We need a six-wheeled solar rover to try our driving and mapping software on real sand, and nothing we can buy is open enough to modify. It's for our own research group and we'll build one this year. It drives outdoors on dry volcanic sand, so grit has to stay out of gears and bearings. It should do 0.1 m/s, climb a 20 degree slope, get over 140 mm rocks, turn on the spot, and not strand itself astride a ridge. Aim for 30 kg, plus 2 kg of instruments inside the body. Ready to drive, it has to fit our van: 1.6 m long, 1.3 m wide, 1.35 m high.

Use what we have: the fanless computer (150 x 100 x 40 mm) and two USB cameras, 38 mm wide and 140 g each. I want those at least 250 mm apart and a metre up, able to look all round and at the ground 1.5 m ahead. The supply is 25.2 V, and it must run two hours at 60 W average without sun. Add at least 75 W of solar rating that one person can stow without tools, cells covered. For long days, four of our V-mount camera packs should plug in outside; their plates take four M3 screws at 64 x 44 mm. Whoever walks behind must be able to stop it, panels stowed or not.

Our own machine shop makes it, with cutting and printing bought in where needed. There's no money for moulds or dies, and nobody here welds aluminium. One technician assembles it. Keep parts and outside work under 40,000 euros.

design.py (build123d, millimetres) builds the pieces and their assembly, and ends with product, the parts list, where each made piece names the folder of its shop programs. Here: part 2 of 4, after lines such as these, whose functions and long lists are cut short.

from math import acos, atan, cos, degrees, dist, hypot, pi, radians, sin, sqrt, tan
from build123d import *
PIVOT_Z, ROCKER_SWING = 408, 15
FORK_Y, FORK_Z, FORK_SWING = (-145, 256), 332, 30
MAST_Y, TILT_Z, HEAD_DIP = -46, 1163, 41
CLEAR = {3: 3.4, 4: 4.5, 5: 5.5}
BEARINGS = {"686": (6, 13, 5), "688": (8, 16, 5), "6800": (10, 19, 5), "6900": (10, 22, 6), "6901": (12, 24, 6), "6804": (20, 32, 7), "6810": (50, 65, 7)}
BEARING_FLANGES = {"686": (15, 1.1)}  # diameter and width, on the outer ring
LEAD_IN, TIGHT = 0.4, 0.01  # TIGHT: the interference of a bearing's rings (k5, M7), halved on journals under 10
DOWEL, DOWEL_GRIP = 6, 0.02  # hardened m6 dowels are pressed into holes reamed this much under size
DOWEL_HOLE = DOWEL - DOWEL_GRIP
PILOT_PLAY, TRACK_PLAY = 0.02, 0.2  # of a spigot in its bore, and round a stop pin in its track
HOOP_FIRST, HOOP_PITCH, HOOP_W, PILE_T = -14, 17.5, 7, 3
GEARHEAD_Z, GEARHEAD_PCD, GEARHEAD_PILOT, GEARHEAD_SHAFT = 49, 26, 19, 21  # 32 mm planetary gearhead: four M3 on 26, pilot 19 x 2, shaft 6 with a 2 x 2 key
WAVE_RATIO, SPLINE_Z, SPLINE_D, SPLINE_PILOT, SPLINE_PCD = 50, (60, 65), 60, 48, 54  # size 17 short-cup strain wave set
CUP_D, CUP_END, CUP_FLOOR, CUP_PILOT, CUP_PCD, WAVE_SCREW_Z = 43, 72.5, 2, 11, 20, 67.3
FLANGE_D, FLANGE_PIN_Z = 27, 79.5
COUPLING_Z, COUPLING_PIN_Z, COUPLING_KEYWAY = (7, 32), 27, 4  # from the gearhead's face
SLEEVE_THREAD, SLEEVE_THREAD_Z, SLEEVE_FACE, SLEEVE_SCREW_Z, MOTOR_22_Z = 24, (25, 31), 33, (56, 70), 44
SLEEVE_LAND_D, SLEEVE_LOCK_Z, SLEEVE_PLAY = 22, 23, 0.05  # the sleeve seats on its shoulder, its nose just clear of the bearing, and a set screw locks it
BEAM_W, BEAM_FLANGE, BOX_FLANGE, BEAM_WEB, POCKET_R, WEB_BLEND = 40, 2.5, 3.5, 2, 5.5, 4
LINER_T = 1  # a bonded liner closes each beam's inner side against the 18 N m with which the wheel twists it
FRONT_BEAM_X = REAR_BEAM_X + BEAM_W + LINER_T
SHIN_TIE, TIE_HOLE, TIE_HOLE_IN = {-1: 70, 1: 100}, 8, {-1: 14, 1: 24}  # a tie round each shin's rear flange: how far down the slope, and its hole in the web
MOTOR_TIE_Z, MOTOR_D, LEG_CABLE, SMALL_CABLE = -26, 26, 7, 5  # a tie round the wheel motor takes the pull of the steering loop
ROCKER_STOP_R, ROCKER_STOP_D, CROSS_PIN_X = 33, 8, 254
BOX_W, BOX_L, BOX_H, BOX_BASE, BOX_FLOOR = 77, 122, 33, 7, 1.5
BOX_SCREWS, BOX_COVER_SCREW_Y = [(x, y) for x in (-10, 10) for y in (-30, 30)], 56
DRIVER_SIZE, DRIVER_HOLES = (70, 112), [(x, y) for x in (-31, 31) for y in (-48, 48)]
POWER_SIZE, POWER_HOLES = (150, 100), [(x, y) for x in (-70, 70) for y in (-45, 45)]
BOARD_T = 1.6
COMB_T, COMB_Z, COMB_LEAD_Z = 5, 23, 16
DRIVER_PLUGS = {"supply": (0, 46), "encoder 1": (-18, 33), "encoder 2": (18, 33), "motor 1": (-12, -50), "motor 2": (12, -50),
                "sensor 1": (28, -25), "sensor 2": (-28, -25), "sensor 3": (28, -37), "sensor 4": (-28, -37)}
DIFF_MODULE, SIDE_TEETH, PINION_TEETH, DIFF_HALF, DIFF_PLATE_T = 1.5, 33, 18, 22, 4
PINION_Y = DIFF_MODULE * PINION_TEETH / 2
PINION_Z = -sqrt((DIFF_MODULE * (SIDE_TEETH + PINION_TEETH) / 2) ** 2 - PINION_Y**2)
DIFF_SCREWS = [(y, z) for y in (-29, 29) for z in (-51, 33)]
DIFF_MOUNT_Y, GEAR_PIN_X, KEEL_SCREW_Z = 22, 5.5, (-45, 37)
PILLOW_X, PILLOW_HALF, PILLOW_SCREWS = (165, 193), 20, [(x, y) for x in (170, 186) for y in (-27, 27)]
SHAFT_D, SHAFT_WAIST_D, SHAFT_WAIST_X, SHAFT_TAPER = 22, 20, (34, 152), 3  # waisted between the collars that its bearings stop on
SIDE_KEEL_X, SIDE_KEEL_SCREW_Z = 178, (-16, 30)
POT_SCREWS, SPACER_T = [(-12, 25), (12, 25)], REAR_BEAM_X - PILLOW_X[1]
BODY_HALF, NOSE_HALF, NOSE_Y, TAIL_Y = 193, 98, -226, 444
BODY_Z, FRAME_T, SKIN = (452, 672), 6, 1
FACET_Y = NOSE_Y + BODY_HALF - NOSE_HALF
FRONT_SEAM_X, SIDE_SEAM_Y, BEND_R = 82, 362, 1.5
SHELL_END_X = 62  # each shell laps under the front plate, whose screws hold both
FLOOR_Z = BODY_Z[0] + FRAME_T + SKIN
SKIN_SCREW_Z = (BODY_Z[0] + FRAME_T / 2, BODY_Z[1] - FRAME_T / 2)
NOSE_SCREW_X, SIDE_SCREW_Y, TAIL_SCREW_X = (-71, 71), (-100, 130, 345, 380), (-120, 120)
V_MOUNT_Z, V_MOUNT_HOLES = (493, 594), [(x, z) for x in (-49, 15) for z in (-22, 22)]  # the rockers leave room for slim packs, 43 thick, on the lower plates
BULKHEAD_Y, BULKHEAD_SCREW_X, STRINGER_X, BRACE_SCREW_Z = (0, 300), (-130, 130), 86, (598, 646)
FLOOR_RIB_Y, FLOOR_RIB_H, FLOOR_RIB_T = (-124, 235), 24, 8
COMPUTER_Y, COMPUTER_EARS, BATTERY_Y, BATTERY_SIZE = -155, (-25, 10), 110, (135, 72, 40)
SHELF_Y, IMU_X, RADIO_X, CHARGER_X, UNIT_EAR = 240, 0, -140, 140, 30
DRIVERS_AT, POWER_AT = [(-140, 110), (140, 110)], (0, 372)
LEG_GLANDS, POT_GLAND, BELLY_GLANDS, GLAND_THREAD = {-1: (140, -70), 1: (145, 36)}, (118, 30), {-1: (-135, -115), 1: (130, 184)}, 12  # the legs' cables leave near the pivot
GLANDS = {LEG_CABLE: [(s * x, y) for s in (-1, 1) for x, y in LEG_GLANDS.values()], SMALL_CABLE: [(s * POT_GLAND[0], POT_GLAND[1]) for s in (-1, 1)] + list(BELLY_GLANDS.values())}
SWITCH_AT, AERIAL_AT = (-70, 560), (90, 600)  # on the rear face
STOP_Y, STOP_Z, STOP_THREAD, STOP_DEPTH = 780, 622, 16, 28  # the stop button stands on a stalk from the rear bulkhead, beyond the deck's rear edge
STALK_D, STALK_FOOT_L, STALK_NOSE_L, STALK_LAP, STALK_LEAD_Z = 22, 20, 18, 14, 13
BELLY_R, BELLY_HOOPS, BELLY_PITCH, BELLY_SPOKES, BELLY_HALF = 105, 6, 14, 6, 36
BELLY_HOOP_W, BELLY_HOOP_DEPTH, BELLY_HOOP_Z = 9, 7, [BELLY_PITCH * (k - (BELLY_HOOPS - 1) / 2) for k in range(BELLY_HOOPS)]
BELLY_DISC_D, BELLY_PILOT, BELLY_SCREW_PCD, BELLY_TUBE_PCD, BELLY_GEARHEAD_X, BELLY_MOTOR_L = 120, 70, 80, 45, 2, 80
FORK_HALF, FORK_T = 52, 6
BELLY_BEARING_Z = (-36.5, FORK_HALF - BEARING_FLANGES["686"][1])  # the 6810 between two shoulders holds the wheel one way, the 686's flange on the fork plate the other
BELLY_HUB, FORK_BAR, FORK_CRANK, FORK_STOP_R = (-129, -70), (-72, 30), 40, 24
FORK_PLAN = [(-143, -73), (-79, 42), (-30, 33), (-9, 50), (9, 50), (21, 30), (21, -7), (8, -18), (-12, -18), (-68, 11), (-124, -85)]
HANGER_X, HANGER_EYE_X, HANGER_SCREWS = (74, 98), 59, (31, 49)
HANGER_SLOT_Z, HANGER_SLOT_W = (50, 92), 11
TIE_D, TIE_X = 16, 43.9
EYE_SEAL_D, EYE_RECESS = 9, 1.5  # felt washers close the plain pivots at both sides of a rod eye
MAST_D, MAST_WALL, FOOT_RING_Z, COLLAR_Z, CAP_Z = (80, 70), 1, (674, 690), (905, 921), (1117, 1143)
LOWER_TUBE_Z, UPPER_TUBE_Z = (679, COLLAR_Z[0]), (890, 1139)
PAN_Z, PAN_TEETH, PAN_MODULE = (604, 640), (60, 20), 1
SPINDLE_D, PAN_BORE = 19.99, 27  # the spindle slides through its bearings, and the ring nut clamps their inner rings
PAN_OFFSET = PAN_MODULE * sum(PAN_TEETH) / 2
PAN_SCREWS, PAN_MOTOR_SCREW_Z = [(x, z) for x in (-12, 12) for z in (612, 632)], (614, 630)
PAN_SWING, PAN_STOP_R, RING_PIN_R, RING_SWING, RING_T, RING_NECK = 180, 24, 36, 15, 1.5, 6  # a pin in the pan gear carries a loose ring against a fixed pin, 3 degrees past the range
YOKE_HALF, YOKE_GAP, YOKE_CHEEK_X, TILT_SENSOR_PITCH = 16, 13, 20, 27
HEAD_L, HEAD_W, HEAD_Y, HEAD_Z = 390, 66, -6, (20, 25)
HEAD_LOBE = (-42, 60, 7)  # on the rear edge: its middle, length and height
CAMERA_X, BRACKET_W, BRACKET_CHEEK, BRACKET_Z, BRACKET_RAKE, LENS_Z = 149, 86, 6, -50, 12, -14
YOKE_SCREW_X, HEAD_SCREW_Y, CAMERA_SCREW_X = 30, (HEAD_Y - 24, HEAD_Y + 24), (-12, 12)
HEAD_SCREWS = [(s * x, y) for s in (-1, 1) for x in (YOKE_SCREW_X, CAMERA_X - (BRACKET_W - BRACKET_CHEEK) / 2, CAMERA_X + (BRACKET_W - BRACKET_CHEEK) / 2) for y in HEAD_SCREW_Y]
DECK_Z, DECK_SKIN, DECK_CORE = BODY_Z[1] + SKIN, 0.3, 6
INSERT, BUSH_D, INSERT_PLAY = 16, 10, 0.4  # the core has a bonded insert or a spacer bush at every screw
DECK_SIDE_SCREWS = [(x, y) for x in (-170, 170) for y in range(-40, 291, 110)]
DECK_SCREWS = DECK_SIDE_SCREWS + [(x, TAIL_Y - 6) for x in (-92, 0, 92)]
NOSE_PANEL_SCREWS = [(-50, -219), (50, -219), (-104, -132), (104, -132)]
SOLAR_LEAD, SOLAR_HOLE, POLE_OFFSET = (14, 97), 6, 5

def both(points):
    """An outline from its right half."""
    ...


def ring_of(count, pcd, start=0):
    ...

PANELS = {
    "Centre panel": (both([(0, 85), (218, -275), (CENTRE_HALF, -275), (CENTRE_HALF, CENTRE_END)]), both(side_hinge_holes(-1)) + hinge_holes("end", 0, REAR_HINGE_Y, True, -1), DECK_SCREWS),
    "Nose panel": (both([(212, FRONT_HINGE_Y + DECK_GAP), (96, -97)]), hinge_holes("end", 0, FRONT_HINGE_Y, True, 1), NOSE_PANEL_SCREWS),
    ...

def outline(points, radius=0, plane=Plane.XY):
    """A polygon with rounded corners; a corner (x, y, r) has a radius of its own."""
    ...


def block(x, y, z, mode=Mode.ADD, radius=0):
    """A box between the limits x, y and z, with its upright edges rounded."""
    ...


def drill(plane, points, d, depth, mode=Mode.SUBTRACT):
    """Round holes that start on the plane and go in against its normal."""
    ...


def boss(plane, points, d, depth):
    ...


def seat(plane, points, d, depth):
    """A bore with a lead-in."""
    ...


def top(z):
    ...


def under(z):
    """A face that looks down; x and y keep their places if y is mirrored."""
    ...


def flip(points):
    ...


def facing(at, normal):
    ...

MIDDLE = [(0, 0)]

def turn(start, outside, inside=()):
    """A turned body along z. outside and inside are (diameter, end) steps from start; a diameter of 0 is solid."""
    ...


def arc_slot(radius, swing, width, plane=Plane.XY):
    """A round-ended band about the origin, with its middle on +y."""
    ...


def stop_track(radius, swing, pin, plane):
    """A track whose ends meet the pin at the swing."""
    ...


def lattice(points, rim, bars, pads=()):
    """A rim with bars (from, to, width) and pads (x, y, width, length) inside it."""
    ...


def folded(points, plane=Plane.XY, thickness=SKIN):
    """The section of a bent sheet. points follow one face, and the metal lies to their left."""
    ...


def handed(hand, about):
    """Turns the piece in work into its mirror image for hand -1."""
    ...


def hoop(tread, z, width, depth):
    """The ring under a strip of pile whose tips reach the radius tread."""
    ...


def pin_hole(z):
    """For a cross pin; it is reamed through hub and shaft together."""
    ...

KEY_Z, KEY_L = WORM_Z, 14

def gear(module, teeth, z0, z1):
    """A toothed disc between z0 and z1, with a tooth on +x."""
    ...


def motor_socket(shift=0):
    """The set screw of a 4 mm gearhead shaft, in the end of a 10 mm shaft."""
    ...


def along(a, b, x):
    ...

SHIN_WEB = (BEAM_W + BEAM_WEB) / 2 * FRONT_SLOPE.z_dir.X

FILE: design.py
BOX_FOLD = [(BOX_W / 2 + SKIN, 0), (BOX_W / 2 + SKIN, BOX_H), (-BOX_W / 2 - SKIN, BOX_H), (-BOX_W / 2 - SKIN, 0)]


def make_box_cover():
    with BuildPart() as cover:
        extrude(folded(BOX_FOLD, Plane.XZ), BOX_L / 2, both=True)
        with BuildSketch(Plane.YZ):
            with Locations((26, 16)):
                RectangleRounded(38, 8, 1)  # window for the board's switches
            with Locations((-26, 14)):
                RectangleRounded(16, 8, 1)
            with Locations((-BOX_COVER_SCREW_Y, BOX_BASE / 2), (BOX_COVER_SCREW_Y, BOX_BASE / 2)):
                Circle(CLEAR[3] / 2)
        extrude(amount=BOX_W, both=True, mode=Mode.SUBTRACT)
    return cover.part


def make_cable_comb():  # grips the cables where they leave a box; the cover squeezes it
    x, high = BOX_W / 2, BOX_H + 0.5
    with BuildPart() as comb:
        extrude(outline([(-x, BOX_BASE), (x, BOX_BASE), (x, high, 2), (-x, high, 2)]), COMB_T)
        for plug, d in (("supply", LEG_CABLE), ("encoder 1", LEG_CABLE), ("encoder 2", SMALL_CABLE), ("sensor 1", SMALL_CABLE), ("motor 1", 3), ("motor 2", 3)):
            at, (z, edge) = DRIVER_PLUGS[plug][0], (COMB_Z, high) if d > 3 else (COMB_LEAD_Z, BOX_BASE)
            drill(top(COMB_T), [(at, z)], d - 0.3, COMB_T)
            block((at - 0.5, at + 0.5), sorted((z, edge)), (0, COMB_T), Mode.SUBTRACT)
    return comb.part


def circuit_board(size, holes):
    with BuildPart() as board:
        block((-size[0] / 2, size[0] / 2), (-size[1] / 2, size[1] / 2), (0, BOARD_T))
        drill(top(BOARD_T), holes, 3.2, BOARD_T)
    return board.part


def make_driver_board():
    return circuit_board(DRIVER_SIZE, DRIVER_HOLES)


def make_power_board():
    return circuit_board(POWER_SIZE, POWER_HOLES)


# ================================================================ Rocker axle: z runs outward from the middle
SHAFT_END = FRONT_BEAM_X + BEAM_W
UNDER_FLOOR = BODY_Z[0] - PIVOT_Z
DIFF_PLAN = [(-34, -56), (34, -56), (34, UNDER_FLOOR), (-34, UNDER_FLOOR)]
PINIONS = [(-PINION_Y, PINION_Z), (PINION_Y, PINION_Z)]
SIDE_GEAR_Z, DIFF_PINION_Z = (10, 20), (-6, 20)
SHAFT_WAIST = [(SHAFT_D / 2, SHAFT_WAIST_X[0]), (SHAFT_WAIST_D / 2, SHAFT_WAIST_X[0] + SHAFT_TAPER), (SHAFT_WAIST_D / 2, SHAFT_WAIST_X[1] - SHAFT_TAPER), (SHAFT_D / 2, SHAFT_WAIST_X[1])]
PINION_TURN = 180 - degrees(acos(PINION_Y / dist((0, 0), PINIONS[1]))) * (1 + SIDE_TEETH / PINION_TEETH)


def make_rocker_shaft():
    with BuildPart() as shaft:
        turn(1, [(20 + TIGHT, DIFF_HALF + 7), (SHAFT_D, PILLOW_X[1] - 7), (20 + TIGHT, SHAFT_END)], [(16, SHAFT_END)])
        revolve(outline(SHAFT_WAIST, plane=Plane.XZ), Axis.Z, mode=Mode.SUBTRACT)
        for z, d in ((GEAR_PIN_X, 4), (CROSS_PIN_X, DOWEL)):
            drill(facing((0, SHAFT_D / 2, z), (0, 1, 0)), MIDDLE, d, SHAFT_D)
    return shaft.part


def make_side_gear():
    with BuildPart() as wheel:
        gear(DIFF_MODULE, SIDE_TEETH, *SIDE_GEAR_Z)
        turn(1, [(30, SIDE_GEAR_Z[1] - 1), (24, DIFF_HALF)])
        seat(top(DIFF_HALF), MIDDLE, 20.03, DIFF_HALF)
        drill(facing((0, 15, GEAR_PIN_X), (0, 1, 0)), MIDDLE, 4 - DOWEL_GRIP, 30)
    return wheel.part


def make_differential_pinion():
    with BuildPart() as pinion:
        gear(DIFF_MODULE, PINION_TEETH, *DIFF_PINION_Z)
        turn(0.2 - DIFF_HALF, [(13, DIFF_HALF - 0.2)])
        drill(top(DIFF_HALF), MIDDLE, 8.03, 2 * DIFF_HALF)
    return pinion.part


def make_differential_case():
    with BuildPart() as case:
        extrude(outline(DIFF_PLAN), DIFF_HALF, both=True)
        block((-30.5, 30.5), (-52.5, 32), (-DIFF_HALF, DIFF_HALF), Mode.SUBTRACT, 16)
        block((-16, 16), (20, UNDER_FLOOR - 4.5), (-DIFF_HALF, DIFF_HALF), Mode.SUBTRACT, 8.5)
        drill(top(DIFF_HALF), DIFF_SCREWS, 3, 9)
        drill(under(-DIFF_HALF), flip(DIFF_SCREWS), 3, 9)
        drill(Plane.ZX.offset(UNDER_FLOOR), [(0, -DIFF_MOUNT_Y), (0, DIFF_MOUNT_Y)], 4, 11)
        drill(Plane.YZ.offset(DIFF_PLAN[1][0]), [(z, 0) for z in KEEL_SCREW_Z], 3, 8.5)
    return case.part


def make_differential_plate():
    with BuildPart() as plate:
        block((-34, 34), (-56, UNDER_FLOOR - 4), (DIFF_HALF, DIFF_HALF + DIFF_PLATE_T))
        boss(top(DIFF_HALF + 9), MIDDLE, 38, 9)
        seat(under(DIFF_HALF), MIDDLE, 32 - TIGHT, 7)
        drill(under(DIFF_HALF), MIDDLE, 26, 9)
        drill(under(DIFF_HALF), flip(PINIONS), 8 - DOWEL_GRIP, DIFF_PLATE_T)
        drill(under(DIFF_HALF), flip(DIFF_SCREWS), CLEAR[3], DIFF_PLATE_T)
    return plate.part


def make_pillow_block():
    z0, z1 = PILLOW_X
    with BuildPart() as pillow:
        with BuildSketch(top(z0)) as plan:
            Polygon(*both([(PILLOW_HALF, -21), (PILLOW_HALF, UNDER_FLOOR - 5), (33, UNDER_FLOOR - 5), (33, UNDER_FLOOR)]), align=None)
            fillet([v for v in plan.vertices() if abs(v.X) == PILLOW_HALF and v.Y > 0], 3.2)
        extrude(amount=z1 - z0)
        seat(top(z1), MIDDLE, 32 - TIGHT, 7)
        drill(top(z1), MIDDLE, 26, z1 - z0)
        extrude(stop_track(ROCKER_STOP_R, ROCKER_SWING, ROCKER_STOP_D, top(z1)), -7, mode=Mode.SUBTRACT)
        for side in (-1, 1):  # for the side keel; the block serves both sides of the rover
            for z in SIDE_KEEL_SCREW_Z:
                drill(facing((side * PILLOW_HALF, z, SIDE_KEEL_X), (side, 0, 0)), MIDDLE, 3, 9)
        drill(under(z0), flip(POT_SCREWS), 3, 8)
        drill(facing((0, UNDER_FLOOR, z0 + 10), (0, 1, 0)), MIDDLE, 16, 28)  # for lightness
        drill(Plane.ZX.offset(UNDER_FLOOR), PILLOW_SCREWS, CLEAR[4], 5)
    return pillow.part


# ================================================================ Body
def body_plan(inset):
    skew = inset * tan(radians(22.5))
    return both([(NOSE_HALF - skew, NOSE_Y + inset), (BODY_HALF - inset, FACET_Y + skew), (BODY_HALF - inset, TAIL_Y - inset - 2), (BODY_HALF - inset - 2, TAIL_Y - inset)])


EDGE_SCREWS = ([((x, NOSE_Y), (0, -1)) for x in NOSE_SCREW_X] + [((s * BODY_HALF, y), (s, 0)) for s in (-1, 1) for y in SIDE_SCREW_Y] + [((x, TAIL_Y), (0, 1)) for x in TAIL_SCREW_X])
BULKHEAD_SCREWS, CENTRE_SCREWS = [(x, y) for x in BULKHEAD_SCREW_X for y in BULKHEAD_Y], [(0, y) for y in BULKHEAD_Y]
SIDE_KEEL_SCREWS = [(s * SIDE_KEEL_X, BULKHEAD_Y[1]) for s in (-1, 1)]
HANGER_Y = [y + way * k for y, way in zip(FORK_Y, (1, -1)) for k in HANGER_SCREWS]
HANGER_HOLES = [(s * STRINGER_X, y) for s in (-1, 1) for y in HANGER_Y]
DIFF_HOLES = [(0, -DIFF_MOUNT_Y), (0, DIFF_MOUNT_Y)]
COMPUTER_HOLES = [(s * STRINGER_X, COMPUTER_Y + y) for s in (-1, 1) for y in COMPUTER_EARS]
STRAP_HOLES = [(s * STRINGER_X, BATTERY_Y) for s in (-1, 1)]
UNIT_HOLES = [(x + s * UNIT_EAR, SHELF_Y) for x in (IMU_X, RADIO_X, CHARGER_X) for s in (-1, 1)]
BATTERY_STOPS = [(x, BATTERY_Y + s * (BATTERY_SIZE[1] / 2 + 6.1)) for x in (-40, 40) for s in (-1, 1)]
STANDOFFS = [(a + x, b + y) for a, b in DRIVERS_AT for x, y in DRIVER_HOLES] + [(POWER_AT[0] + x, POWER_AT[1] + y) for x, y in POWER_HOLES]
FRAME_RIM, BULKHEAD_RIM = 8, 6
STRUT_X = 15  # two struts spread from the floor to the mast's pad, and keep it from turning under a push from the side


def across(y, width):
    return (-BODY_HALF, y), (BODY_HALF, y), width


def frame_edge():
    """The land for the front plate between the shells' ends, and the threads for all skins."""
    block((0.5 - SHELL_END_X, SHELL_END_X - 0.5), (NOSE_Y, NOSE_Y + SKIN), (0, FRAME_T))
    for (x, y), (nx, ny) in EDGE_SCREWS:
        drill(facing((x - nx * SKIN, y - ny * SKIN, FRAME_T / 2), (nx, ny, 0)), MIDDLE, 3, FRAME_RIM)


def make_floor_frame():
    bars = [across(y, 8) for y in (*BULKHEAD_Y, SHELF_Y)] + [((s * STRINGER_X, NOSE_Y), (s * STRINGER_X, TAIL_Y), 9) for s in (-1, 1)]
    pads = [(0, 0, 2 * DIFF_HALF, 64)] + [(s * sum(PILLOW_X) / 2, 0, 28, 68) for s in (-1, 1)] + [(s * STRINGER_X, y + way * 40, 24, 34) for s in (-1, 1) for y, way in zip(FORK_Y, (1, -1))]
    with BuildPart() as frame:
        extrude(lattice(body_plan(SKIN), FRAME_RIM, bars, pads), FRAME_T)
        drill(top(FRAME_T), BULKHEAD_SCREWS + CENTRE_SCREWS[1:] + SIDE_KEEL_SCREWS, CLEAR[3], FRAME_T)
        with Locations(under(0)), Locations(*flip(CENTRE_SCREWS[:1])):
            CounterSinkHole(CLEAR[3] / 2, 3.4, counter_sink_angle=90)
        drill(top(FRAME_T), HANGER_HOLES + DIFF_HOLES, CLEAR[4], FRAME_T)
        drill(top(FRAME_T), both(PILLOW_SCREWS), 4, FRAME_T)
        drill(top(FRAME_T), COMPUTER_HOLES + UNIT_HOLES, 3, FRAME_T)
        frame_edge()
    return frame.part


def make_floor():
    with BuildPart() as floor:
        extrude(outline(body_plan(SKIN + 0.3)), SKIN)
        drill(top(SKIN), BULKHEAD_SCREWS + CENTRE_SCREWS + SIDE_KEEL_SCREWS + COMPUTER_HOLES + UNIT_HOLES, CLEAR[3], SKIN)
        drill(top(SKIN), HANGER_HOLES + DIFF_HOLES, CLEAR[4], SKIN)
        drill(top(SKIN), STANDOFFS, 4.2, SKIN)
        drill(top(SKIN), GLANDS[LEG_CABLE] + GLANDS[SMALL_CABLE], GLAND_THREAD + 0.2, SKIN)
    return floor.part


def make_floor_rib():  # joins the front and the rear hanger of one side, whose moments of 31 N m then cancel; drawn as (y, height above the floor)
    flange, notch = 5, FRAME_T / 2 + 0.3
    with BuildPart() as rib:
        block(FLOOR_RIB_Y, (0, FLOOR_RIB_H), (0, FLOOR_RIB_T))
        for window in ((-86, -16), (16, BATTERY_Y - 8), (BATTERY_Y + 8, 197)):
            block(window, (flange, FLOOR_RIB_H - flange), (0, FLOOR_RIB_T), Mode.SUBTRACT, 6)
        block((BULKHEAD_Y[0] - notch, BULKHEAD_Y[0] + notch), (0, BULKHEAD_RIM + 0.3), (0, FLOOR_RIB_T), Mode.SUBTRACT)
        drill(Plane.ZX.offset(FLOOR_RIB_H), [(FLOOR_RIB_T / 2, y) for y in HANGER_Y], CLEAR[4], FLOOR_RIB_H)
        drill(Plane.ZX.offset(FLOOR_RIB_H), [(FLOOR_RIB_T / 2, BATTERY_Y)], 3, 10)
    return rib.part


def make_top_frame():
    bars = [across(y, 8) for y in (*BULKHEAD_Y, NOSE_PANEL_SCREWS[-1][1])]
    pads = [(x, y, 14, 14) for x, y in BULKHEAD_SCREWS] + [(x * 1.04, y, 24, 13) for x, y in DECK_SIDE_SCREWS] + [(x, y - 1, 12, 12) for x, y in NOSE_PANEL_SCREWS[:2]]
    with BuildPart() as frame:
        extrude(lattice(body_plan(SKIN), FRAME_RIM, bars, pads), FRAME_T)
        with Locations(top(FRAME_T)), Locations(*BULKHEAD_SCREWS):
            CounterSinkHole(CLEAR[3] / 2, 3.4, counter_sink_angle=90)
        drill(top(FRAME_T), DECK_SCREWS + NOSE_PANEL_SCREWS, 3, FRAME_T)
        frame_edge()
    return frame.part


def make_lid():
    with BuildPart() as lid:
        extrude(outline(body_plan(0)), SKIN)
        for hatch in ([(12, 90), (158, -150), (158, TAIL_Y - 16)], [(84, -205), (96, -190), (96, -118)]):  # under the centre panel and the nose panel
            extrude(outline(both(hatch), 5), SKIN, mode=Mode.SUBTRACT)
        drill(top(SKIN), [(0, MAST_Y)], 66, SKIN)
        drill(top(SKIN), DECK_SCREWS + NOSE_PANEL_SCREWS, CLEAR[3], SKIN)
    return lid.part


def make_bulkhead():
    x, z0, z1 = BODY_HALF - SKIN - 0.5, FLOOR_Z, BODY_Z[1] - FRAME_T
    middle = sum(PAN_Z) / 2
    bars = [((s * x, z0), (0, middle), 6) for s in (-1, 1)] + [((0, z0), (s * STRUT_X, BRACE_SCREW_Z[0]), 6) for s in (-1, 1)]
    pads = [(0, z1, 40, 2 * (z1 - BRACE_SCREW_Z[0] + 6)), (0, z0, 12, 24)] + [(a, z, 12, 24) for a in BULKHEAD_SCREW_X for z in (z0, z1)]
    pads += [(s * (SIDE_KEEL_X + 4), z0, 20, 30) for s in (-1, 1)]
    with BuildPart() as bulkhead:
        extrude(lattice([(-x, z0), (x, z0), (x, z1), (-x, z1)], BULKHEAD_RIM, bars, pads), FRAME_T)
        drill(top(FRAME_T), PAN_SCREWS, CLEAR[4], FRAME_T)
        drill(top(FRAME_T), [(0, z) for z in BRACE_SCREW_Z], CLEAR[3], FRAME_T)
        for xs, z, way in (((0, *BULKHEAD_SCREW_X, -SIDE_KEEL_X, SIDE_KEEL_X), z0, -1), (BULKHEAD_SCREW_X, z1, 1)):
            for a in xs:
                drill(facing((a, z, FRAME_T / 2), (0, way, 0)), MIDDLE, 3, 12)
    return bulkhead.part


def make_keel():  # takes the differential's pitching moment to the rear bulkhead; drawn as (y, height above the pivot)
    y0, y1 = DIFF_PLAN[1][0], BULKHEAD_Y[1]
    root, post, seat_z = y0 + 10, y1 - 6, UNDER_FLOOR - 8
    with BuildPart() as keel:
        extrude(outline([(y0, -51), (root, -51), (root, -39), (post, 20), (post, seat_z), (y1 + 6, seat_z), (y1 + 6, UNDER_FLOOR), (post - 10, UNDER_FLOOR), (post - 10, 30), (root, 30), (root, 43), (y0, 43)]), FRAME_T)
        extrude(outline([(root, -31), (268, 22), (root, 22)], 2), FRAME_T, mode=Mode.SUBTRACT)
        drill(Plane.YZ.offset(root), [(z, FRAME_T / 2) for z in KEEL_SCREW_Z], CLEAR[3], 10)
        drill(Plane.ZX.offset(UNDER_FLOOR), [(FRAME_T / 2, y1)], CLEAR[3], 8)
    return keel.part


def make_side_keel():  # takes the 68 N m of a rocker on its stop to the rear bulkhead; drawn as (y, height above the pivot)
    (low, high), y0, y1, bar = SIDE_KEEL_SCREW_Z, PILLOW_HALF, BULKHEAD_Y[1], 6
    root, post, seat_z, chin, back = y0 + 10, y1 - 6, UNDER_FLOOR - 8, low + 5, high - 5
    with BuildPart() as keel:
        extrude(outline([(y0, low - 5), (root, low - 5), (root, chin), (post, back - 9), (post, seat_z), (y1 + 6, seat_z), (y1 + 6, UNDER_FLOOR), (post - 10, UNDER_FLOOR), (post - 10, back), (root, back), (root, high + 5), (y0, high + 5)]), FRAME_T)
        extrude(outline([(root, chin + bar), (264, back - bar), (root, back - bar)], 2), FRAME_T, mode=Mode.SUBTRACT)
        drill(Plane.YZ.offset(root), [(z, FRAME_T / 2) for z in SIDE_KEEL_SCREW_Z], CLEAR[3], 10)
        drill(Plane.ZX.offset(UNDER_FLOOR), [(FRAME_T / 2, y1)], CLEAR[3], 8)
    return keel.part


def make_mast_brace():  # takes a push on the mast to the rear bulkhead; drawn as (y, z)
    (low, high), y0, y1 = BRACE_SCREW_Z, BULKHEAD_Y[0] + FRAME_T / 2, BULKHEAD_Y[1] - FRAME_T / 2
    with BuildPart() as brace:
        extrude(outline([(y0, low - 6), (y1, high - 6), (y1, high + 6), (y0, high + 6)]), FRAME_T)
        extrude(outline([(y0 + 14, low + 4), (y1 - 20, high - 1), (y0 + 14, high - 1)], 2), FRAME_T, mode=Mode.SUBTRACT)
        for y, z, way in ((y0, low, -1), (y0, high, -1), (y1, high, 1)):
            drill(facing((y, z, FRAME_T / 2), (way, 0, 0)), MIDDLE, 3, 9)
    return brace.part


def skin_holes(keep):
    for (x, y), (nx, ny) in EDGE_SCREWS:
        if keep(x, y):
            for z in SKIN_SCREW_Z:
                drill(facing((x, y, z), (nx, ny, 0)), MIDDLE, CLEAR[3], SKIN)


def make_front_plate():
    x = FRONT_SEAM_X
    with BuildPart() as plate:
        with BuildSketch():
            Polygon((-x, BODY_Z[0]), (x, BODY_Z[0]), (x, BODY_Z[1]), (-x, BODY_Z[1]), align=None)
            with Locations(*[(a, z) for a in NOSE_SCREW_X for z in SKIN_SCREW_Z]):
                Circle(CLEAR[3] / 2, mode=Mode.SUBTRACT)
        extrude(amount=SKIN)
    return plate.part


def facet(side, z=0):
    return Plane((side * (NOSE_HALF + BODY_HALF) / 2, (NOSE_Y + FACET_Y) / 2, z), x_dir=(1, side, 0), z_dir=(side, -1, 0))


def shell_fold(side):
    return [(side * x, y) for x, y in ((SHELL_END_X, NOSE_Y), (NOSE_HALF, NOSE_Y), (BODY_HALF, FACET_Y), (BODY_HALF, SIDE_SEAM_Y))][::side]


def make_side_shell(side=1):
    with BuildPart() as shell:
        extrude(folded(shell_fold(side), top(BODY_Z[0])), BODY_Z[1] - BODY_Z[0])
        for z in V_MOUNT_Z:
            drill(facet(side, z), V_MOUNT_HOLES, 4.2, SKIN)
            drill(facet(side, z), [(42, 0)], 8, SKIN)  # for the plate's leads
        skin_holes(lambda x, y: x * side > 0 and y < SIDE_SEAM_Y)
    return shell.part


REAR_FOLD = [(BODY_HALF, SIDE_SEAM_Y + 0.4), (BODY_HALF, TAIL_Y), (-BODY_HALF, TAIL_Y), (-BODY_HALF, SIDE_SEAM_Y + 0.4)]


def tail(at):
    return Plane((at[0], TAIL_Y, at[1]), x_dir=(-1, 0, 0), z_dir=(0, 1, 0))


def make_rear_cover():
    with BuildPart() as cover:
        extrude(folded(REAR_FOLD, top(BODY_Z[0])), BODY_Z[1] - BODY_Z[0])
        skin_holes(lambda x, y: y > SIDE_SEAM_Y)
        for at, d in ((SWITCH_AT, 12.2), (AERIAL_AT, 6.5), ((0, STOP_Z), STALK_D + 0.4)):
            drill(tail(at), MIDDLE, d, SKIN)
    return cover.part


STALK_Y = BULKHEAD_Y[1] + FRAME_T / 2

STALK_SCREWS = [(x, z - STOP_Z) for x, z in PAN_SCREWS]
STALK_TUBE_L = STOP_Y - STALK_Y - STALK_FOOT_L - (STALK_NOSE_L - STALK_LAP)


def make_stalk_foot():  # carries the stop button's stalk; its lead leaves at the side
    end = STALK_FOOT_L + STALK_LAP
    with BuildPart() as foot:
        turn(0, [(39, 6), (STALK_D, STALK_FOOT_L), (STALK_D - 2.1, end)], [(16, end)])
        drill(under(0), STALK_SCREWS, 4, 6)
        drill(facing((STALK_D / 2, 0, STALK_LEAD_Z), (1, 0, 0)), MIDDLE, 8, STALK_D / 2)
    return foot.part


def make_stalk_nose():  # tapped M16 x 1 for the stop button
    with BuildPart() as nose:
        turn(-STALK_NOSE_L, [(STALK_D - 2.1, STALK_LAP - STALK_NOSE_L), (STALK_D, 0)], [(STOP_THREAD, 0)])
    return nose.part


STRAP_W, PAD_T, PAD_FITTED = 30, 3, 2.2
STRAP_FOLD = both([(-STRINGER_X - 7, FLOOR_RIB_H), (-BATTERY_SIZE[0] / 2 - 0.7, FLOOR_RIB_H), (-BATTERY_SIZE[0] / 2 - 0.7, BATTERY_SIZE[2] + PAD_FITTED)])


def make_battery_strap():
    with BuildPart() as strap:
        extrude(folded(STRAP_FOLD, Plane.XZ), STRAP_W / 2, both=True)
        drill(top(FLOOR_RIB_H + SKIN), [(-STRINGER_X, 0), (STRINGER_X, 0)], CLEAR[3], SKIN)
    return strap.part


# ================================================================ Belly wheels: z runs along the axle from the middle
def make_belly_wheel():
    with BuildPart() as spoke:
        block((BELLY_PILOT / 2 + 1, BELLY_R - 7), (-1.2, 1.2), (-BELLY_HALF, BELLY_HALF))
        block((BELLY_PILOT / 2 + 11, BELLY_R - 16), (-2, 2), (12 - BELLY_HALF, BELLY_HALF - 12), Mode.SUBTRACT)
    with BuildPart() as wheel:
        for z in BELLY_HOOP_Z:
            hoop(BELLY_R, z, BELLY_HOOP_W, BELLY_HOOP_DEPTH)
        boss(top(BELLY_HALF), MIDDLE, BELLY_PILOT + 4, 2 * BELLY_HALF)
        with PolarLocations(0, BELLY_SPOKES):
            add(spoke.part)
        boss(top(BELLY_HALF), ring_of(3, BELLY_SCREW_PCD), 8, 2 * BELLY_HALF)
        drill(top(BELLY_HALF), MIDDLE, BELLY_PILOT + 0.3, 2 * BELLY_HALF)
        drill(top(BELLY_HALF), ring_of(3, BELLY_SCREW_PCD), 2.3, 2 * BELLY_HALF)
    return wheel.part


def make_drive_disc():
    face = BELLY_HALF + 2
    spigot = [(12, BELLY_HALF - 1.5)]
    with BuildPart() as disc:
        turn(BELLY_GEARHEAD_X + GEARHEAD_SHAFT + 1, spigot + [(BELLY_PILOT, BELLY_HALF), (BELLY_DISC_D, face), (14, face + 6), (8, BELLY_BEARING_Z[1]), (6 + TIGHT / 2, FORK_HALF + FORK_T)])
        pin_hole(BELLY_GEARHEAD_X + COUPLING_PIN_Z)
        drill(top(face), ring_of(3, BELLY_SCREW_PCD), 3.2, 2)
    return disc.part


def make_bearing_disc():
    with BuildPart() as disc:
        turn(-BELLY_HALF - 2, [(BELLY_DISC_D, -BELLY_HALF), (BELLY_PILOT, -28)], [(65 - TIGHT, BELLY_BEARING_Z[0] + 7), (60, -28)])
        drill(top(-BELLY_HALF), ring_of(3, BELLY_SCREW_PCD), 3.2, 2)
    return disc.part


def make_motor_tube():
    with BuildPart() as tube:
        turn(-FORK_HALF, [(54, BELLY_BEARING_Z[0]), (50 + TIGHT, -28), (39, BELLY_GEARHEAD_X + 4)], [(36, BELLY_GEARHEAD_X), (GEARHEAD_PILOT, BELLY_GEARHEAD_X + 4)])
        drill(top(BELLY_GEARHEAD_X + 4), ring_of(4, GEARHEAD_PCD, 45), CLEAR[3], 4)
        drill(under(-FORK_HALF), flip(ring_of(3, BELLY_TUBE_PCD, 90)), 3, 9)
    return tube.part


def make_fork_plate(motor_side=False):
    with BuildPart() as plate:
        extrude(outline(FORK_PLAN, 7), FORK_T)
        if motor_side:
            boss(top(FORK_T), [BELLY_HUB], 56, FORK_T)
            drill(top(FORK_T), [(BELLY_HUB[0] + x, BELLY_HUB[1] + y) for x, y in ring_of(3, BELLY_TUBE_PCD, 90)], CLEAR[3], FORK_T)
        drill(top(FORK_T), [BELLY_HUB], 26 if motor_side else 13 - TIGHT, FORK_T)
        drill(top(FORK_T), MIDDLE, 22 - TIGHT, FORK_T)
        drill(top(FORK_T), [FORK_BAR], CLEAR[4], FORK_T)
        drill(top(FORK_T), [(0, FORK_CRANK)], 5, FORK_T)
        extrude(stop_track(FORK_STOP_R, FORK_SWING, DOWEL, Plane.XY), FORK_T, dir=(0, 0, 1), mode=Mode.SUBTRACT)
    return plate.part


def make_fork_bar():
    with BuildPart() as bar:
        turn(-FORK_HALF, [(12, FORK_HALF)], [(4, 14 - FORK_HALF), (0, FORK_HALF - 14), (4, FORK_HALF)])
    return bar.part


def make_fork_axle():
    end = HANGER_X[0] - 1
    with BuildPart() as axle:
        turn(-end, [(10 + TIGHT, -FORK_HALF), (12, FORK_HALF), (10 + TIGHT, end)])
    return axle.part


def make_hanger(hand=1):
    height = BODY_Z[0] - FORK_Z
    front, back = ((-17, -8), (23, height)), ((16, -8), (57, height))
    edge = lambda line, z, inset=0: (along(line[0][::-1], line[1][::-1], z) + inset, z)
    foot = [front[0], (-8, -16), (8, -16), back[0]]
    with BuildPart() as hanger:
        extrude(outline(foot + [back[1], front[1]], plane=top(HANGER_X[0])), HANGER_X[1] - HANGER_X[0])
        extrude(outline(foot + [edge(back, 29.5), edge(front, 29.5)], plane=top(HANGER_EYE_X)), HANGER_X[0] - HANGER_EYE_X)
        extrude(outline([edge(front, -6, 3), edge(back, -6, -3), edge(back, height - 15, -3), edge(front, height - 15, 3)], POCKET_R, top(HANGER_X[0] + 4)), 30, mode=Mode.SUBTRACT)
        low, high = [(Vector(edge(front, z)) + Vector(edge(back, z))) / 2 for z in HANGER_SLOT_Z]
        with BuildSketch(top(HANGER_X[0])):
            SlotCenterPoint((low + high) / 2, high, HANGER_SLOT_W)
        extrude(amount=HANGER_X[1] - HANGER_X[0], mode=Mode.SUBTRACT)
        seat(under(HANGER_EYE_X), MIDDLE, 10.03, HANGER_X[0] - HANGER_EYE_X - 0.5)
        drill(under(HANGER_EYE_X), flip([(0, FORK_STOP_R)]), DOWEL_HOLE, 13)
        drill(Plane.ZX.offset(height), [(STRINGER_X, y) for y in HANGER_SCREWS], 4, 12)
        handed(hand, Plane.XY)
    return hanger.part


def make_rod_eye():
    with BuildPart() as eye:
        turn(-8, [(TIE_D, 8), (TIE_D - 2.1, 28)])
        drill(facing((TIE_D / 2, 0, 0), (1, 0, 0)), MIDDLE, 6, TIE_D)
        for side in (-1, 1):  # seats for the felt washers
            drill(facing((side * TIE_D / 2, 0, 0), (side, 0, 0)), MIDDLE, EYE_SEAL_D + 0.5, EYE_RECESS)
    return eye.part


# ================================================================ Mast and head: z is the height above the ground, and for the head's pieces above the tilt axis
PAN_GEAR_Z, PAN_PINION_Z = (PAN_Z[1] + 2, PAN_Z[1] + 10), (PAN_Z[1] + 1, PAN_Z[1] + 9.5)
PAN_SET_SCREW_Z, PAN_PINION_SCREW_Z = PAN_Z[1] + 16, PAN_Z[1] + 12.5
POT_SLEEVE_Z = (PAN_Z[0] - 10, PAN_Z[0])
SPINDLE_END = POT_SLEEVE_Z[0] - 6


def make_mast_foot():
    with BuildPart() as foot:
        turn(SPINDLE_END, [(SPINDLE_D, PAN_Z[1] + 22), (28, FOOT_RING_Z[0]), (96, FOOT_RING_Z[1])], [(13, LOWER_TUBE_Z[0]), (MAST_D[0] + 0.1, FOOT_RING_Z[1])])
        block((-8, 8), (-11, -9), (PAN_SET_SCREW_Z - 6, PAN_SET_SCREW_Z + 5), Mode.SUBTRACT)  # flat for the set screw
    return foot.part


def mast_tube(d, z):
    with BuildPart() as tube:
        with BuildSketch(top(z[0])):
            Circle(d / 2)
            Circle(d / 2 - MAST_WALL, mode=Mode.SUBTRACT)
        extrude(amount=z[1] - z[0])
    return tube.part


def make_lower_mast_tube():
    return mast_tube(MAST_D[0], LOWER_TUBE_Z)


def make_upper_mast_tube():
    return mast_tube(MAST_D[1], UPPER_TUBE_Z)


def make_mast_collar():
    with BuildPart() as collar:
        turn(UPPER_TUBE_Z[0] - 2, [(MAST_D[0] - 2 * MAST_WALL - 0.1, COLLAR_Z[0]), (86, COLLAR_Z[1])], [(66, UPPER_TUBE_Z[0]), (MAST_D[1] + 0.1, COLLAR_Z[1])])
    return collar.part


NECK_HALF, CAP_CABLE, TILT_MAGNET_Z = YOKE_GAP - 0.2, (0, 23), -YOKE_CHEEK_X - 4  # the magnet reaches into its sensor's recess


def make_mast_cap():
    with BuildPart() as cap:
        boss(top(CAP_Z[1]), MIDDLE, 74, CAP_Z[1] - CAP_Z[0])
        block((-NECK_HALF, NECK_HALF), (-9, 9), (CAP_Z[1], TILT_Z + 9))
        seat(under(CAP_Z[0]), MIDDLE, MAST_D[1] + 0.1, UPPER_TUBE_Z[1] - CAP_Z[0])
        drill(top(CAP_Z[1]), [CAP_CABLE], 16, 5)
        seat(Plane.YZ.offset(NECK_HALF), [(0, TILT_Z)], 10.03, 2 * NECK_HALF)
        drill(facing((0, 9, TILT_Z), (0, 1, 0)), MIDDLE, 4, 9)
    return cap.part


def make_pan_bracket():
    z0, z1 = PAN_Z
    back, nose = -MAST_Y - FRAME_T / 2, PAN_OFFSET + 15
    with BuildPart() as bracket:
        with BuildSketch(top(z0)) as plan:
            Polygon((-20, -12), (-12, -20), (12, -20), (17, -15), (nose, -15), (nose, 15), (20, 15), (20, back), (-20, back), align=None)
            fillet([v for v in plan.vertices() if 15 < v.X < 25 and abs(v.Y) == 15], POCKET_R)
        extrude(amount=z1 - z0)
        with BuildSketch(top(z1)):
            with Locations((0, 24)):
                SlotOverall(32, 11)
        extrude(amount=10 + z0 - z1, mode=Mode.SUBTRACT)
        drill(under(z0), flip(POT_SCREWS), 3, 7)
        drill(top(z1), [(0, RING_PIN_R)], 4 - DOWEL_GRIP, 8)
        seat(top(z1), MIDDLE, 32 - TIGHT, 7)
        seat(under(z0), MIDDLE, 32 - TIGHT, 7)
        drill(top(z1), MIDDLE, PAN_BORE, z1 - z0)
        seat(under(z0), [(PAN_OFFSET, 0)], 22.05, z1 - z0)
        drill(Plane.YZ.offset(nose), [(0, z) for z in PAN_MOTOR_SCREW_Z], 3, 8)
        drill(Plane.ZX.offset(back), [(z, x) for x, z in PAN_SCREWS], 4, 11)
    return bracket.part


def make_pan_gear():
    with BuildPart() as wheel:
        gear(PAN_MODULE, PAN_TEETH[0], *PAN_GEAR_Z)
        turn(PAN_Z[1], [(24, PAN_GEAR_Z[0] + 1), (32, PAN_Z[1] + 22)])
        seat(top(PAN_Z[1] + 22), MIDDLE, 20.02, 22)
        drill(facing((0, -16, PAN_SET_SCREW_Z), (0, -1, 0)), MIDDLE, 4, 10)
        drill(top(PAN_GEAR_Z[1]), [(0, -PAN_STOP_R)], 4 - DOWEL_GRIP, PAN_GEAR_Z[1] - PAN_GEAR_Z[0])
    return wheel.part


def make_stop_ring():  # loose on the pan gear's hub
    with BuildPart() as ring:
        with BuildSketch():
            Circle(15)
            Rectangle(RING_NECK, RING_PIN_R, align=(Align.CENTER, Align.MIN))
            add(arc_slot(RING_PIN_R, RING_SWING, 11))
            add(stop_track(RING_PIN_R, RING_SWING, 4, Plane.XY), mode=Mode.SUBTRACT)
        extrude(amount=RING_T)
        drill(top(RING_T), MIDDLE, 24.3, RING_T)
    return ring.part


def make_pan_sleeve():  # carries the angle sensor's rotor, and passes the ring nut's load to the bearings
    with BuildPart() as sleeve:
        rod(POT_SLEEVE_Z[0], [(22, POT_SLEEVE_Z[1])], 20.1)
        chamfer(sleeve.edges().filter_by(GeomType.CIRCLE), 0.2)
    return sleeve.part


def make_pan_pinion():
    with BuildPart() as pinion:
        gear(PAN_MODULE, PAN_TEETH[1], *PAN_PINION_Z)
        turn(PAN_GEAR_Z[0], [(12, PAN_Z[1] + 16)])
        drill(top(PAN_Z[1] + 16), MIDDLE, 4, 16)
        drill(facing((0, 6, PAN_PINION_SCREW_Z), (0, 1, 0)), MIDDLE, 3, 6)
    return pinion.part


def make_shaft_spacer():
    with BuildPart() as spacer:
        turn(0, [(24, SPACER_T)], [(20.1, SPACER_T)])
    return spacer.part


def make_pan_spacer():  # between the inner rings, so that the ring nut clamps them solid; its collar keeps it in line for the spindle
    with BuildPart() as spacer:
        turn(PAN_Z[0] + 7, [(24, PAN_Z[0] + 11), (PAN_BORE - 0.6, PAN_Z[0] + 19), (24, PAN_Z[1] - 7)], [(20.1, PAN_Z[1] - 7)])
    return spacer.part


def make_tilt_pin():
    with BuildPart() as pin:
        turn(TILT_MAGNET_Z, [(8 + TIGHT / 2, -YOKE_GAP), (10 + TIGHT, MOTOR_22_Z - 2)], [(6.1, TILT_MAGNET_Z + 3), (0, MOTOR_22_Z - 16), (4, MOTOR_22_Z - 2)])
        block((-5, 5), (4, 6), (-4, 4), Mode.SUBTRACT)
        motor_socket()
    return pin.part


def make_tilt_yoke():
    base = HEAD_Z[0] - 6
    cheek = both([(7, -15), (YOKE_HALF, -5), (YOKE_HALF, base)])
    with BuildPart() as yoke:
        block((-SLEEVE_FACE - 1, SLEEVE_FACE), (HEAD_SCREW_Y[0] - 4, HEAD_SCREW_Y[1] + 4), (base, HEAD_Z[0]))
        for x0, x1 in ((-YOKE_CHEEK_X, -YOKE_GAP), (YOKE_GAP, SLEEVE_FACE)):
            extrude(outline(cheek, plane=Plane.YZ.offset(x0)), x1 - x0)
        for d, end in ((SLEEVE_THREAD, YOKE_CHEEK_X), (19 - TIGHT, YOKE_CHEEK_X - 5), (17, 0), (16 - TIGHT, -YOKE_GAP - 5), (13, -YOKE_CHEEK_X)):  # each bearing stops on a shoulder
            drill(Plane.YZ.offset(SLEEVE_FACE), MIDDLE, d, SLEEVE_FACE - end)
        drill(Plane.YZ.offset(-YOKE_GAP), ring_of(2, TILT_SENSOR_PITCH), 3, YOKE_CHEEK_X - YOKE_GAP)
        drill(facing((SLEEVE_LOCK_Z, YOKE_HALF, 0), (0, 1, 0)), MIDDLE, 3, YOKE_HALF)
        drill(top(HEAD_Z[0]), [p for p in HEAD_SCREWS if abs(p[0]) == YOKE_SCREW_X], 3, 6)
    return yoke.part


def make_head_plate():
    with BuildPart() as plate:
        with BuildSketch(top(HEAD_Z[0])) as plan:
            with Locations((0, HEAD_Y)):
                Rectangle(HEAD_L, HEAD_W)
            with BuildLine():
                ends = [(HEAD_LOBE[0] + s * HEAD_LOBE[1] / 2, HEAD_Y + HEAD_W / 2) for s in (-1, 1)]
                SagittaArc(*ends, HEAD_LOBE[2])
                Line(*ends)
            make_face()
            fillet([v for v in plan.vertices() if abs(v.X) < 100 and abs(v.Y - HEAD_Y - HEAD_W / 2) < 0.01], 20)
        extrude(amount=HEAD_Z[1] - HEAD_Z[0])
        for x in ((-24, 24), (38, 102), (116, 182), (-102, -38), (-182, -116)):
            block(x, (HEAD_Y - HEAD_W / 2 + 3, HEAD_Y + HEAD_W / 2 - 3), (HEAD_Z[0], HEAD_Z[1] - 2), Mode.SUBTRACT, POCKET_R)
        with Locations(top(HEAD_Z[1])), Locations(*HEAD_SCREWS):
            CounterSinkHole(CLEAR[3] / 2, 3.4, counter_sink_angle=90)
    return plate.part


def make_camera_bracket(motor_side=False):
    x = BRACKET_W / 2
    with BuildPart() as bracket:
        with BuildSketch(Plane.XZ.offset(-HEAD_SCREW_Y[1] - 4)) as plan:
            Polygon(*both([(x, BRACKET_Z), (x, HEAD_Z[0]), (x - BRACKET_CHEEK, HEAD_Z[0]), (x - BRACKET_CHEEK, 8), (x - 2.5, -4), (x - 2.5, BRACKET_Z + 3)]), align=None)
            fillet([v for v in plan.vertices() if abs(v.X) == x - 2.5], POCKET_R)
        extrude(amount=HEAD_SCREW_Y[1] - HEAD_SCREW_Y[0] + 8)
        extrude(outline([(HEAD_SCREW_Y[1] + 4, 8), (HEAD_SCREW_Y[1] + 4, BRACKET_Z), (HEAD_SCREW_Y[1] + 4 - (8 - BRACKET_Z) * tan(radians(BRACKET_RAKE)), BRACKET_Z)], plane=Plane.YZ), x, both=True, mode=Mode.SUBTRACT)
        drill(top(HEAD_Z[0]), [(s * (x - BRACKET_CHEEK / 2), y) for s in (-1, 1) for y in HEAD_SCREW_Y], 3, 8)
        drill(under(BRACKET_Z), [(a, 0) for a in CAMERA_SCREW_X], CLEAR[3], 3)
        if motor_side:  # the tilt motor passes through the inner cheek
            drill(facing((-x, 0, 0), (-1, 0, 0)), MIDDLE, 24, BRACKET_CHEEK)
    return bracket.part


# ================================================================ Solar deck
def make_panel_core(name):
    points, tapped, through = PANELS[name]
    with BuildPart() as core:
        with BuildSketch():
            add(outline(points))
            with Locations(*tapped):
                Rectangle(INSERT + INSERT_PLAY, INSERT + INSERT_PLAY, mode=Mode.SUBTRACT)
        extrude(amount=DECK_CORE)
        if through:
            drill(top(DECK_CORE), through, BUSH_D + INSERT_PLAY, DECK_CORE)
        if name == "Centre panel":
            drill(top(DECK_CORE), [SOLAR_LEAD], SOLAR_HOLE, DECK_CORE)
    return core.part


def make_panel_skin(name, hand=1):
    """Its top is the panel's outer face, whose edge is broken. hand -1 is skin B, which lies turned over on the panel's other face."""
    points, tapped, through = PANELS[name]
    with BuildPart() as skin:
        extrude(outline(points), DECK_SKIN)
        drill(top(DECK_SKIN), tapped + through, CLEAR[3], DECK_SKIN)
        if name == "Centre panel":
            drill(top(DECK_SKIN), [SOLAR_LEAD], SOLAR_HOLE, DECK_SKIN)
        handed(hand, Plane.YZ)
    return skin.part


def make_hinge_insert():
    with BuildPart() as insert:
        block((-INSERT / 2, INSERT / 2), (-INSERT / 2, INSERT / 2), (0, DECK_CORE))
        drill(top(DECK_CORE), MIDDLE, 3, DECK_CORE)
    return insert.part


# ================================================================ Bought parts
def rod(start, steps, bore=0):
    """A plain round body along z from (diameter, end) steps."""
    points = [(bore / 2, start)]
    for d, end in steps:
        points += [(d / 2, points[-1][1]), (d / 2, end)]
    revolve(outline(points + [(bore / 2, points[-1][1])], plane=Plane.XZ), Axis.Z)


def hexagon(across_flats, z0, z1, mode=Mode.ADD):
    extrude(outline(ring_of(6, across_flats / cos(pi / 6)), plane=top(z0)), z1 - z0, mode=mode)


def make_round(start, steps, bore=0):
    with BuildPart() as part:
        rod(start, steps, bore)
    return part.part


def make_screw(kind, d, length):
    head = {"ISO4762": {3: (5.5, 3), 4: (7, 4), 5: (8.5, 5)}, "ISO7380": {3: (5.7, 1.65), 4: (7.6, 2.2)}, "TAPPING": {2.9: (5.5, 2.4)}}.get(kind, {}).get(d)
    with BuildPart() as screw:
        if kind == "ISO4026":
            rod(-length, [(d, 0)])
            hexagon(d / 2, -1.5, 0, Mode.SUBTRACT)
        elif kind == "ISO10642":
            revolve(outline([(0, -length), (d / 2, -length), (d / 2, -0.62 * d), (1.12 * d, 0), (0, 0)], plane=Plane.XZ), Axis.Z)
            hexagon(2, -1.3, 0, Mode.SUBTRACT)
        else:
            crest = head[0] / 2 - (0.25 if kind == "ISO4762" else 1.3)
            revolve(outline([(0, -length), (d / 2, -length), (d / 2, 0), (head[0] / 2, 0), (head[0] / 2, head[1] - (0.3 if kind == "ISO4762" else 1.2)), (crest, head[1]), (0, head[1])], plane=Plane.XZ), Axis.Z)
            hexagon(0.8 * d if kind == "ISO4762" else 0.65 * d, head[1] * 0.45, head[1], Mode.SUBTRACT)
    return screw.part


def make_ring(size, outer):
    bore, d, width = BEARINGS[size]
    split = bore + 0.32 * (d - bore)
    low, high, c = (split / 2 + 0.3, d / 2, 0.3) if outer else (split / 2, bore / 2, -0.3)
    with BuildPart() as ring:
        revolve(outline([(low, 0), (high - c, 0), (high, abs(c)), (high, width - abs(c)), (high - c, width), (low, width)], plane=Plane.XZ), Axis.Z)
        if outer and size in BEARING_FLANGES:
            rod(0, [BEARING_FLANGES[size]], 2 * low)
    return ring.part


def make_nut(d, across_flats, height):
    with BuildPart() as nut:
        hexagon(across_flats, 0, height)
        revolve(outline([(d / 2, 0), (across_flats / 2, 0), (across_flats * 0.6, 1), (across_flats * 0.6, height - 1), (across_flats / 2, height), (d / 2, height)], plane=Plane.XZ), Axis.Z, mode=Mode.INTERSECT)
    return nut.part


def make_ring_nut():
    with BuildPart() as nut:  # KM4, M20 x 1
        rod(0, [(32, 6)], 20)
        with PolarLocations(16, 4):
            Box(4, 4, 12, mode=Mode.SUBTRACT)
    return nut.part


def cable_tie(loop, head):
    """A band 4 wide round the loop, with its head at (x, y)."""
    with BuildPart() as tie:
        extrude(offset(loop, 1, mode=Mode.PRIVATE), 2, both=True)
        with Locations(head):
            Box(6, 6, 6)
        extrude(loop, 3, both=True, mode=Mode.SUBTRACT)
    return tie.part


def make_beam_tie(end):
    """Drawn through a slot and round the lower flange: at the front round two cables beside it, at the rear round one under it."""
    width = BEAM_W + LINER_T
    cables = [(-9, 0, 4), (-9, 15, 4)] if end < 0 else [(width / 2, -LEG_CABLE - 0.4, 3.5), (0, 0), (0, 12)]
    return cable_tie(outline([(width, 0), *cables, (width / 2 + 2, 12), (width, BEAM_FLANGE + 0.3)]), (3, -3.5))


def make_shin_tie(end):
    """Drawn through the web and round the rear flange: at the front the cables lie behind the flange, at the rear under the web."""
    x = 3.3 - TIE_HOLE_IN[end]
    if end < 0:
        return cable_tie(outline([(x, SHIN_WEB - BEAM_WEB), (x, SHIN_WEB), (1, 30.5), (10.5, 30.1), (9.4, 2.5, 3.5), (0, 0), (-2.3, 0)]), (13, 22))
    return cable_tie(outline([(x, 4), (-BEAM_FLANGE, 31.7), (0, 31.7), (0, -LEG_CABLE - 0.2, 3.5), (x, -LEG_CABLE - 0.2, 3.5)]), (3, 16))


MOTOR_CABLE_Y = -(MOTOR_D + LEG_CABLE) / 2


def make_motor_tie():
    down = (MOTOR_D - LEG_CABLE) / (MOTOR_D + LEG_CABLE)
    side = Vector(sqrt(1 - down**2), -down)
    touching = [side * (MOTOR_D / 2), side * (LEG_CABLE / 2) + Vector(0, MOTOR_CABLE_Y)]
    with BuildSketch() as loop:
        Circle(MOTOR_D / 2)
        with Locations((0, MOTOR_CABLE_Y)):
            Circle(LEG_CABLE / 2)
        add(outline(both([(p.X, p.Y) for p in touching])))
    return cable_tie(loop.sketch, (-MOTOR_D / 2 - 2.5, 0))


def make_gland(d):
    """Drawn with its seal closed on a cable of the diameter d."""
    with BuildPart() as gland:
        rod(-8, [(GLAND_THREAD, 0), (12, 7), (14, 20)])
        hexagon(15, 0, 3.5)
        hexagon(15, 7, 15)
        drill(top(20), MIDDLE, d, 28)
    return gland.part


def make_shoulder_screw():
    with BuildPart() as screw:
        rod(-9.5, [(5, 0), (5.95, 16.25), (10, 20.75)])
        hexagon(3, 18.25, 20.75, Mode.SUBTRACT)
    return screw.part


def make_battery_pad():
    with BuildPart() as pad:
        block((-60, 60), (-STRAP_W / 2, STRAP_W / 2), (0, PAD_T))
    return pad.part


def make_key():
    with BuildPart() as key:
        with BuildSketch(Plane.YZ.offset(3.5)):
            with Locations((0, KEY_Z)):
                SlotOverall(KEY_L, 4, rotation=90)
        extrude(amount=4)
    return key.part


def make_gearmotor_32(steps):
    """The face is at z = 0, and the motor lies behind it."""
    with BuildPart() as motor:
        rod(steps[0], steps[1:] + [(GEARHEAD_PILOT - PILOT_PLAY, 2)])
        drill(top(2), MIDDLE, 6.1, 10)
        drill(top(0), ring_of(4, GEARHEAD_PCD, 45), 3, 6)
    return motor.part


def make_gearmotor_22(length):
    with BuildPart() as motor:
        rod(-length - 8, [(10, -length), (22, 0)])
        drill(top(0), MIDDLE, 4.1, 8)
    return motor.part


def make_output(d, length):
    with BuildPart() as shaft:
        rod(-8, [(d, length)])
        if d == 6:
            block((0, 3.8), (-0.99, 0.99), (length - 13, length - 1))  # key
        else:
            block((-d, d), (d / 2 - 0.5, d), (3, length), Mode.SUBTRACT)
    return shaft.part


def make_circular_spline():  # the teeth of the strain wave set are not drawn
    z0, z1 = SPLINE_Z
    with BuildPart() as spline:
        rod(z0 - 2, [(SPLINE_PILOT - PILOT_PLAY, z0), (SPLINE_D, z1)], CUP_D + 0.4)
        drill(top(z1), ring_of(6, SPLINE_PCD), CLEAR[3], z1 - z0)
    return spline.part


def make_flexspline():
    with BuildPart() as cup:
        rod(SPLINE_Z[0], [(CUP_D, CUP_END - 1.5), (FLANGE_D, CUP_END)], CUP_PILOT)
        drill(top(CUP_END - CUP_FLOOR), MIDDLE, CUP_D - 0.8, CUP_END - SPLINE_Z[0])
        drill(top(CUP_END), ring_of(6, CUP_PCD), CLEAR[3], CUP_FLOOR)
    return cup.part


def make_wave_generator():
    end = CUP_END - CUP_FLOOR - 1
    with BuildPart() as generator:
        rod(SPLINE_Z[0], [(CUP_D - 1.2, SPLINE_Z[1]), (12, end)], 6)
        block((0, COUPLING_KEYWAY), (-1, 1), (SPLINE_Z[0], end), Mode.SUBTRACT)
        drill(facing((0, 6, WAVE_SCREW_Z), (0, 1, 0)), MIDDLE, 3, 6)
    return generator.part


def make_pile_strip(tread, width=HOOP_W):
    """The bristles are drawn as a solid section"""
    root, tip = tread - PILE_T, width / 2 - 2.5
    with BuildPart() as strip:
        revolve(outline(both([(width / 2, root), (width / 2, root + 0.5), (tip, tread)]), plane=Plane.ZX), Axis.Z)
    return strip.part


def make_angle_sensor(d, pitch, ear):
    with BuildPart() as sensor:
        with BuildSketch():
            SlotOverall(pitch + 8, ear)
        extrude(amount=2)
        boss(top(10), MIDDLE, d, 10)
        drill(under(0), MIDDLE, d - 6, 6)
        drill(top(2), ring_of(2, pitch), CLEAR[3], 2)
    return sensor.part


def make_pull_dowel(d, length):
    with BuildPart() as pin:
        rod(0, [(d, length)])
        drill(under(0), MIDDLE, 4, 8)  # M4 for a puller
    return pin.part


def make_potentiometer():
    with BuildPart() as pot:
        rod(-9, [(38, 0)], 28.2)
        block((-17, 17), (15, 30), (-2, 0))
        drill(top(0), POT_SCREWS, CLEAR[3], 2)
    return pot.part


def make_v_mount_plate():
    with BuildPart() as plate:
        block((-69, 69), (-39, 39), (0, 11), radius=5)
        extrude(outline([(-24, -21), (19, -21), (19, 21), (-24, 21)], 2, top(11)), 3)
        extrude(outline([(-24, -16), (12, -6), (12, 6), (-24, 16)], plane=top(11.5)), 3, mode=Mode.SUBTRACT)  # the V of the wedge
        block((52, 68), (-21, 21), (11, 22), radius=2)  # contact block
        block((56, 64), (-17, 17), (16, 22), Mode.SUBTRACT)
        for d, end, length in ((4.5, 45, 7), (10, 48, 3)):  # release button
            boss(Plane.XZ.offset(end), [(-10, 6)], d, length)
        for y in range(-15, 16, 6):
            for x in ((-62, -28), (23, 48)):
                block(x, (y - 0.8, y + 0.8), (10.2, 11), Mode.SUBTRACT)
        drill(top(15), V_MOUNT_HOLES, 6.5, 7)
        drill(top(8), V_MOUNT_HOLES, CLEAR[3], 8)
    return plate.part
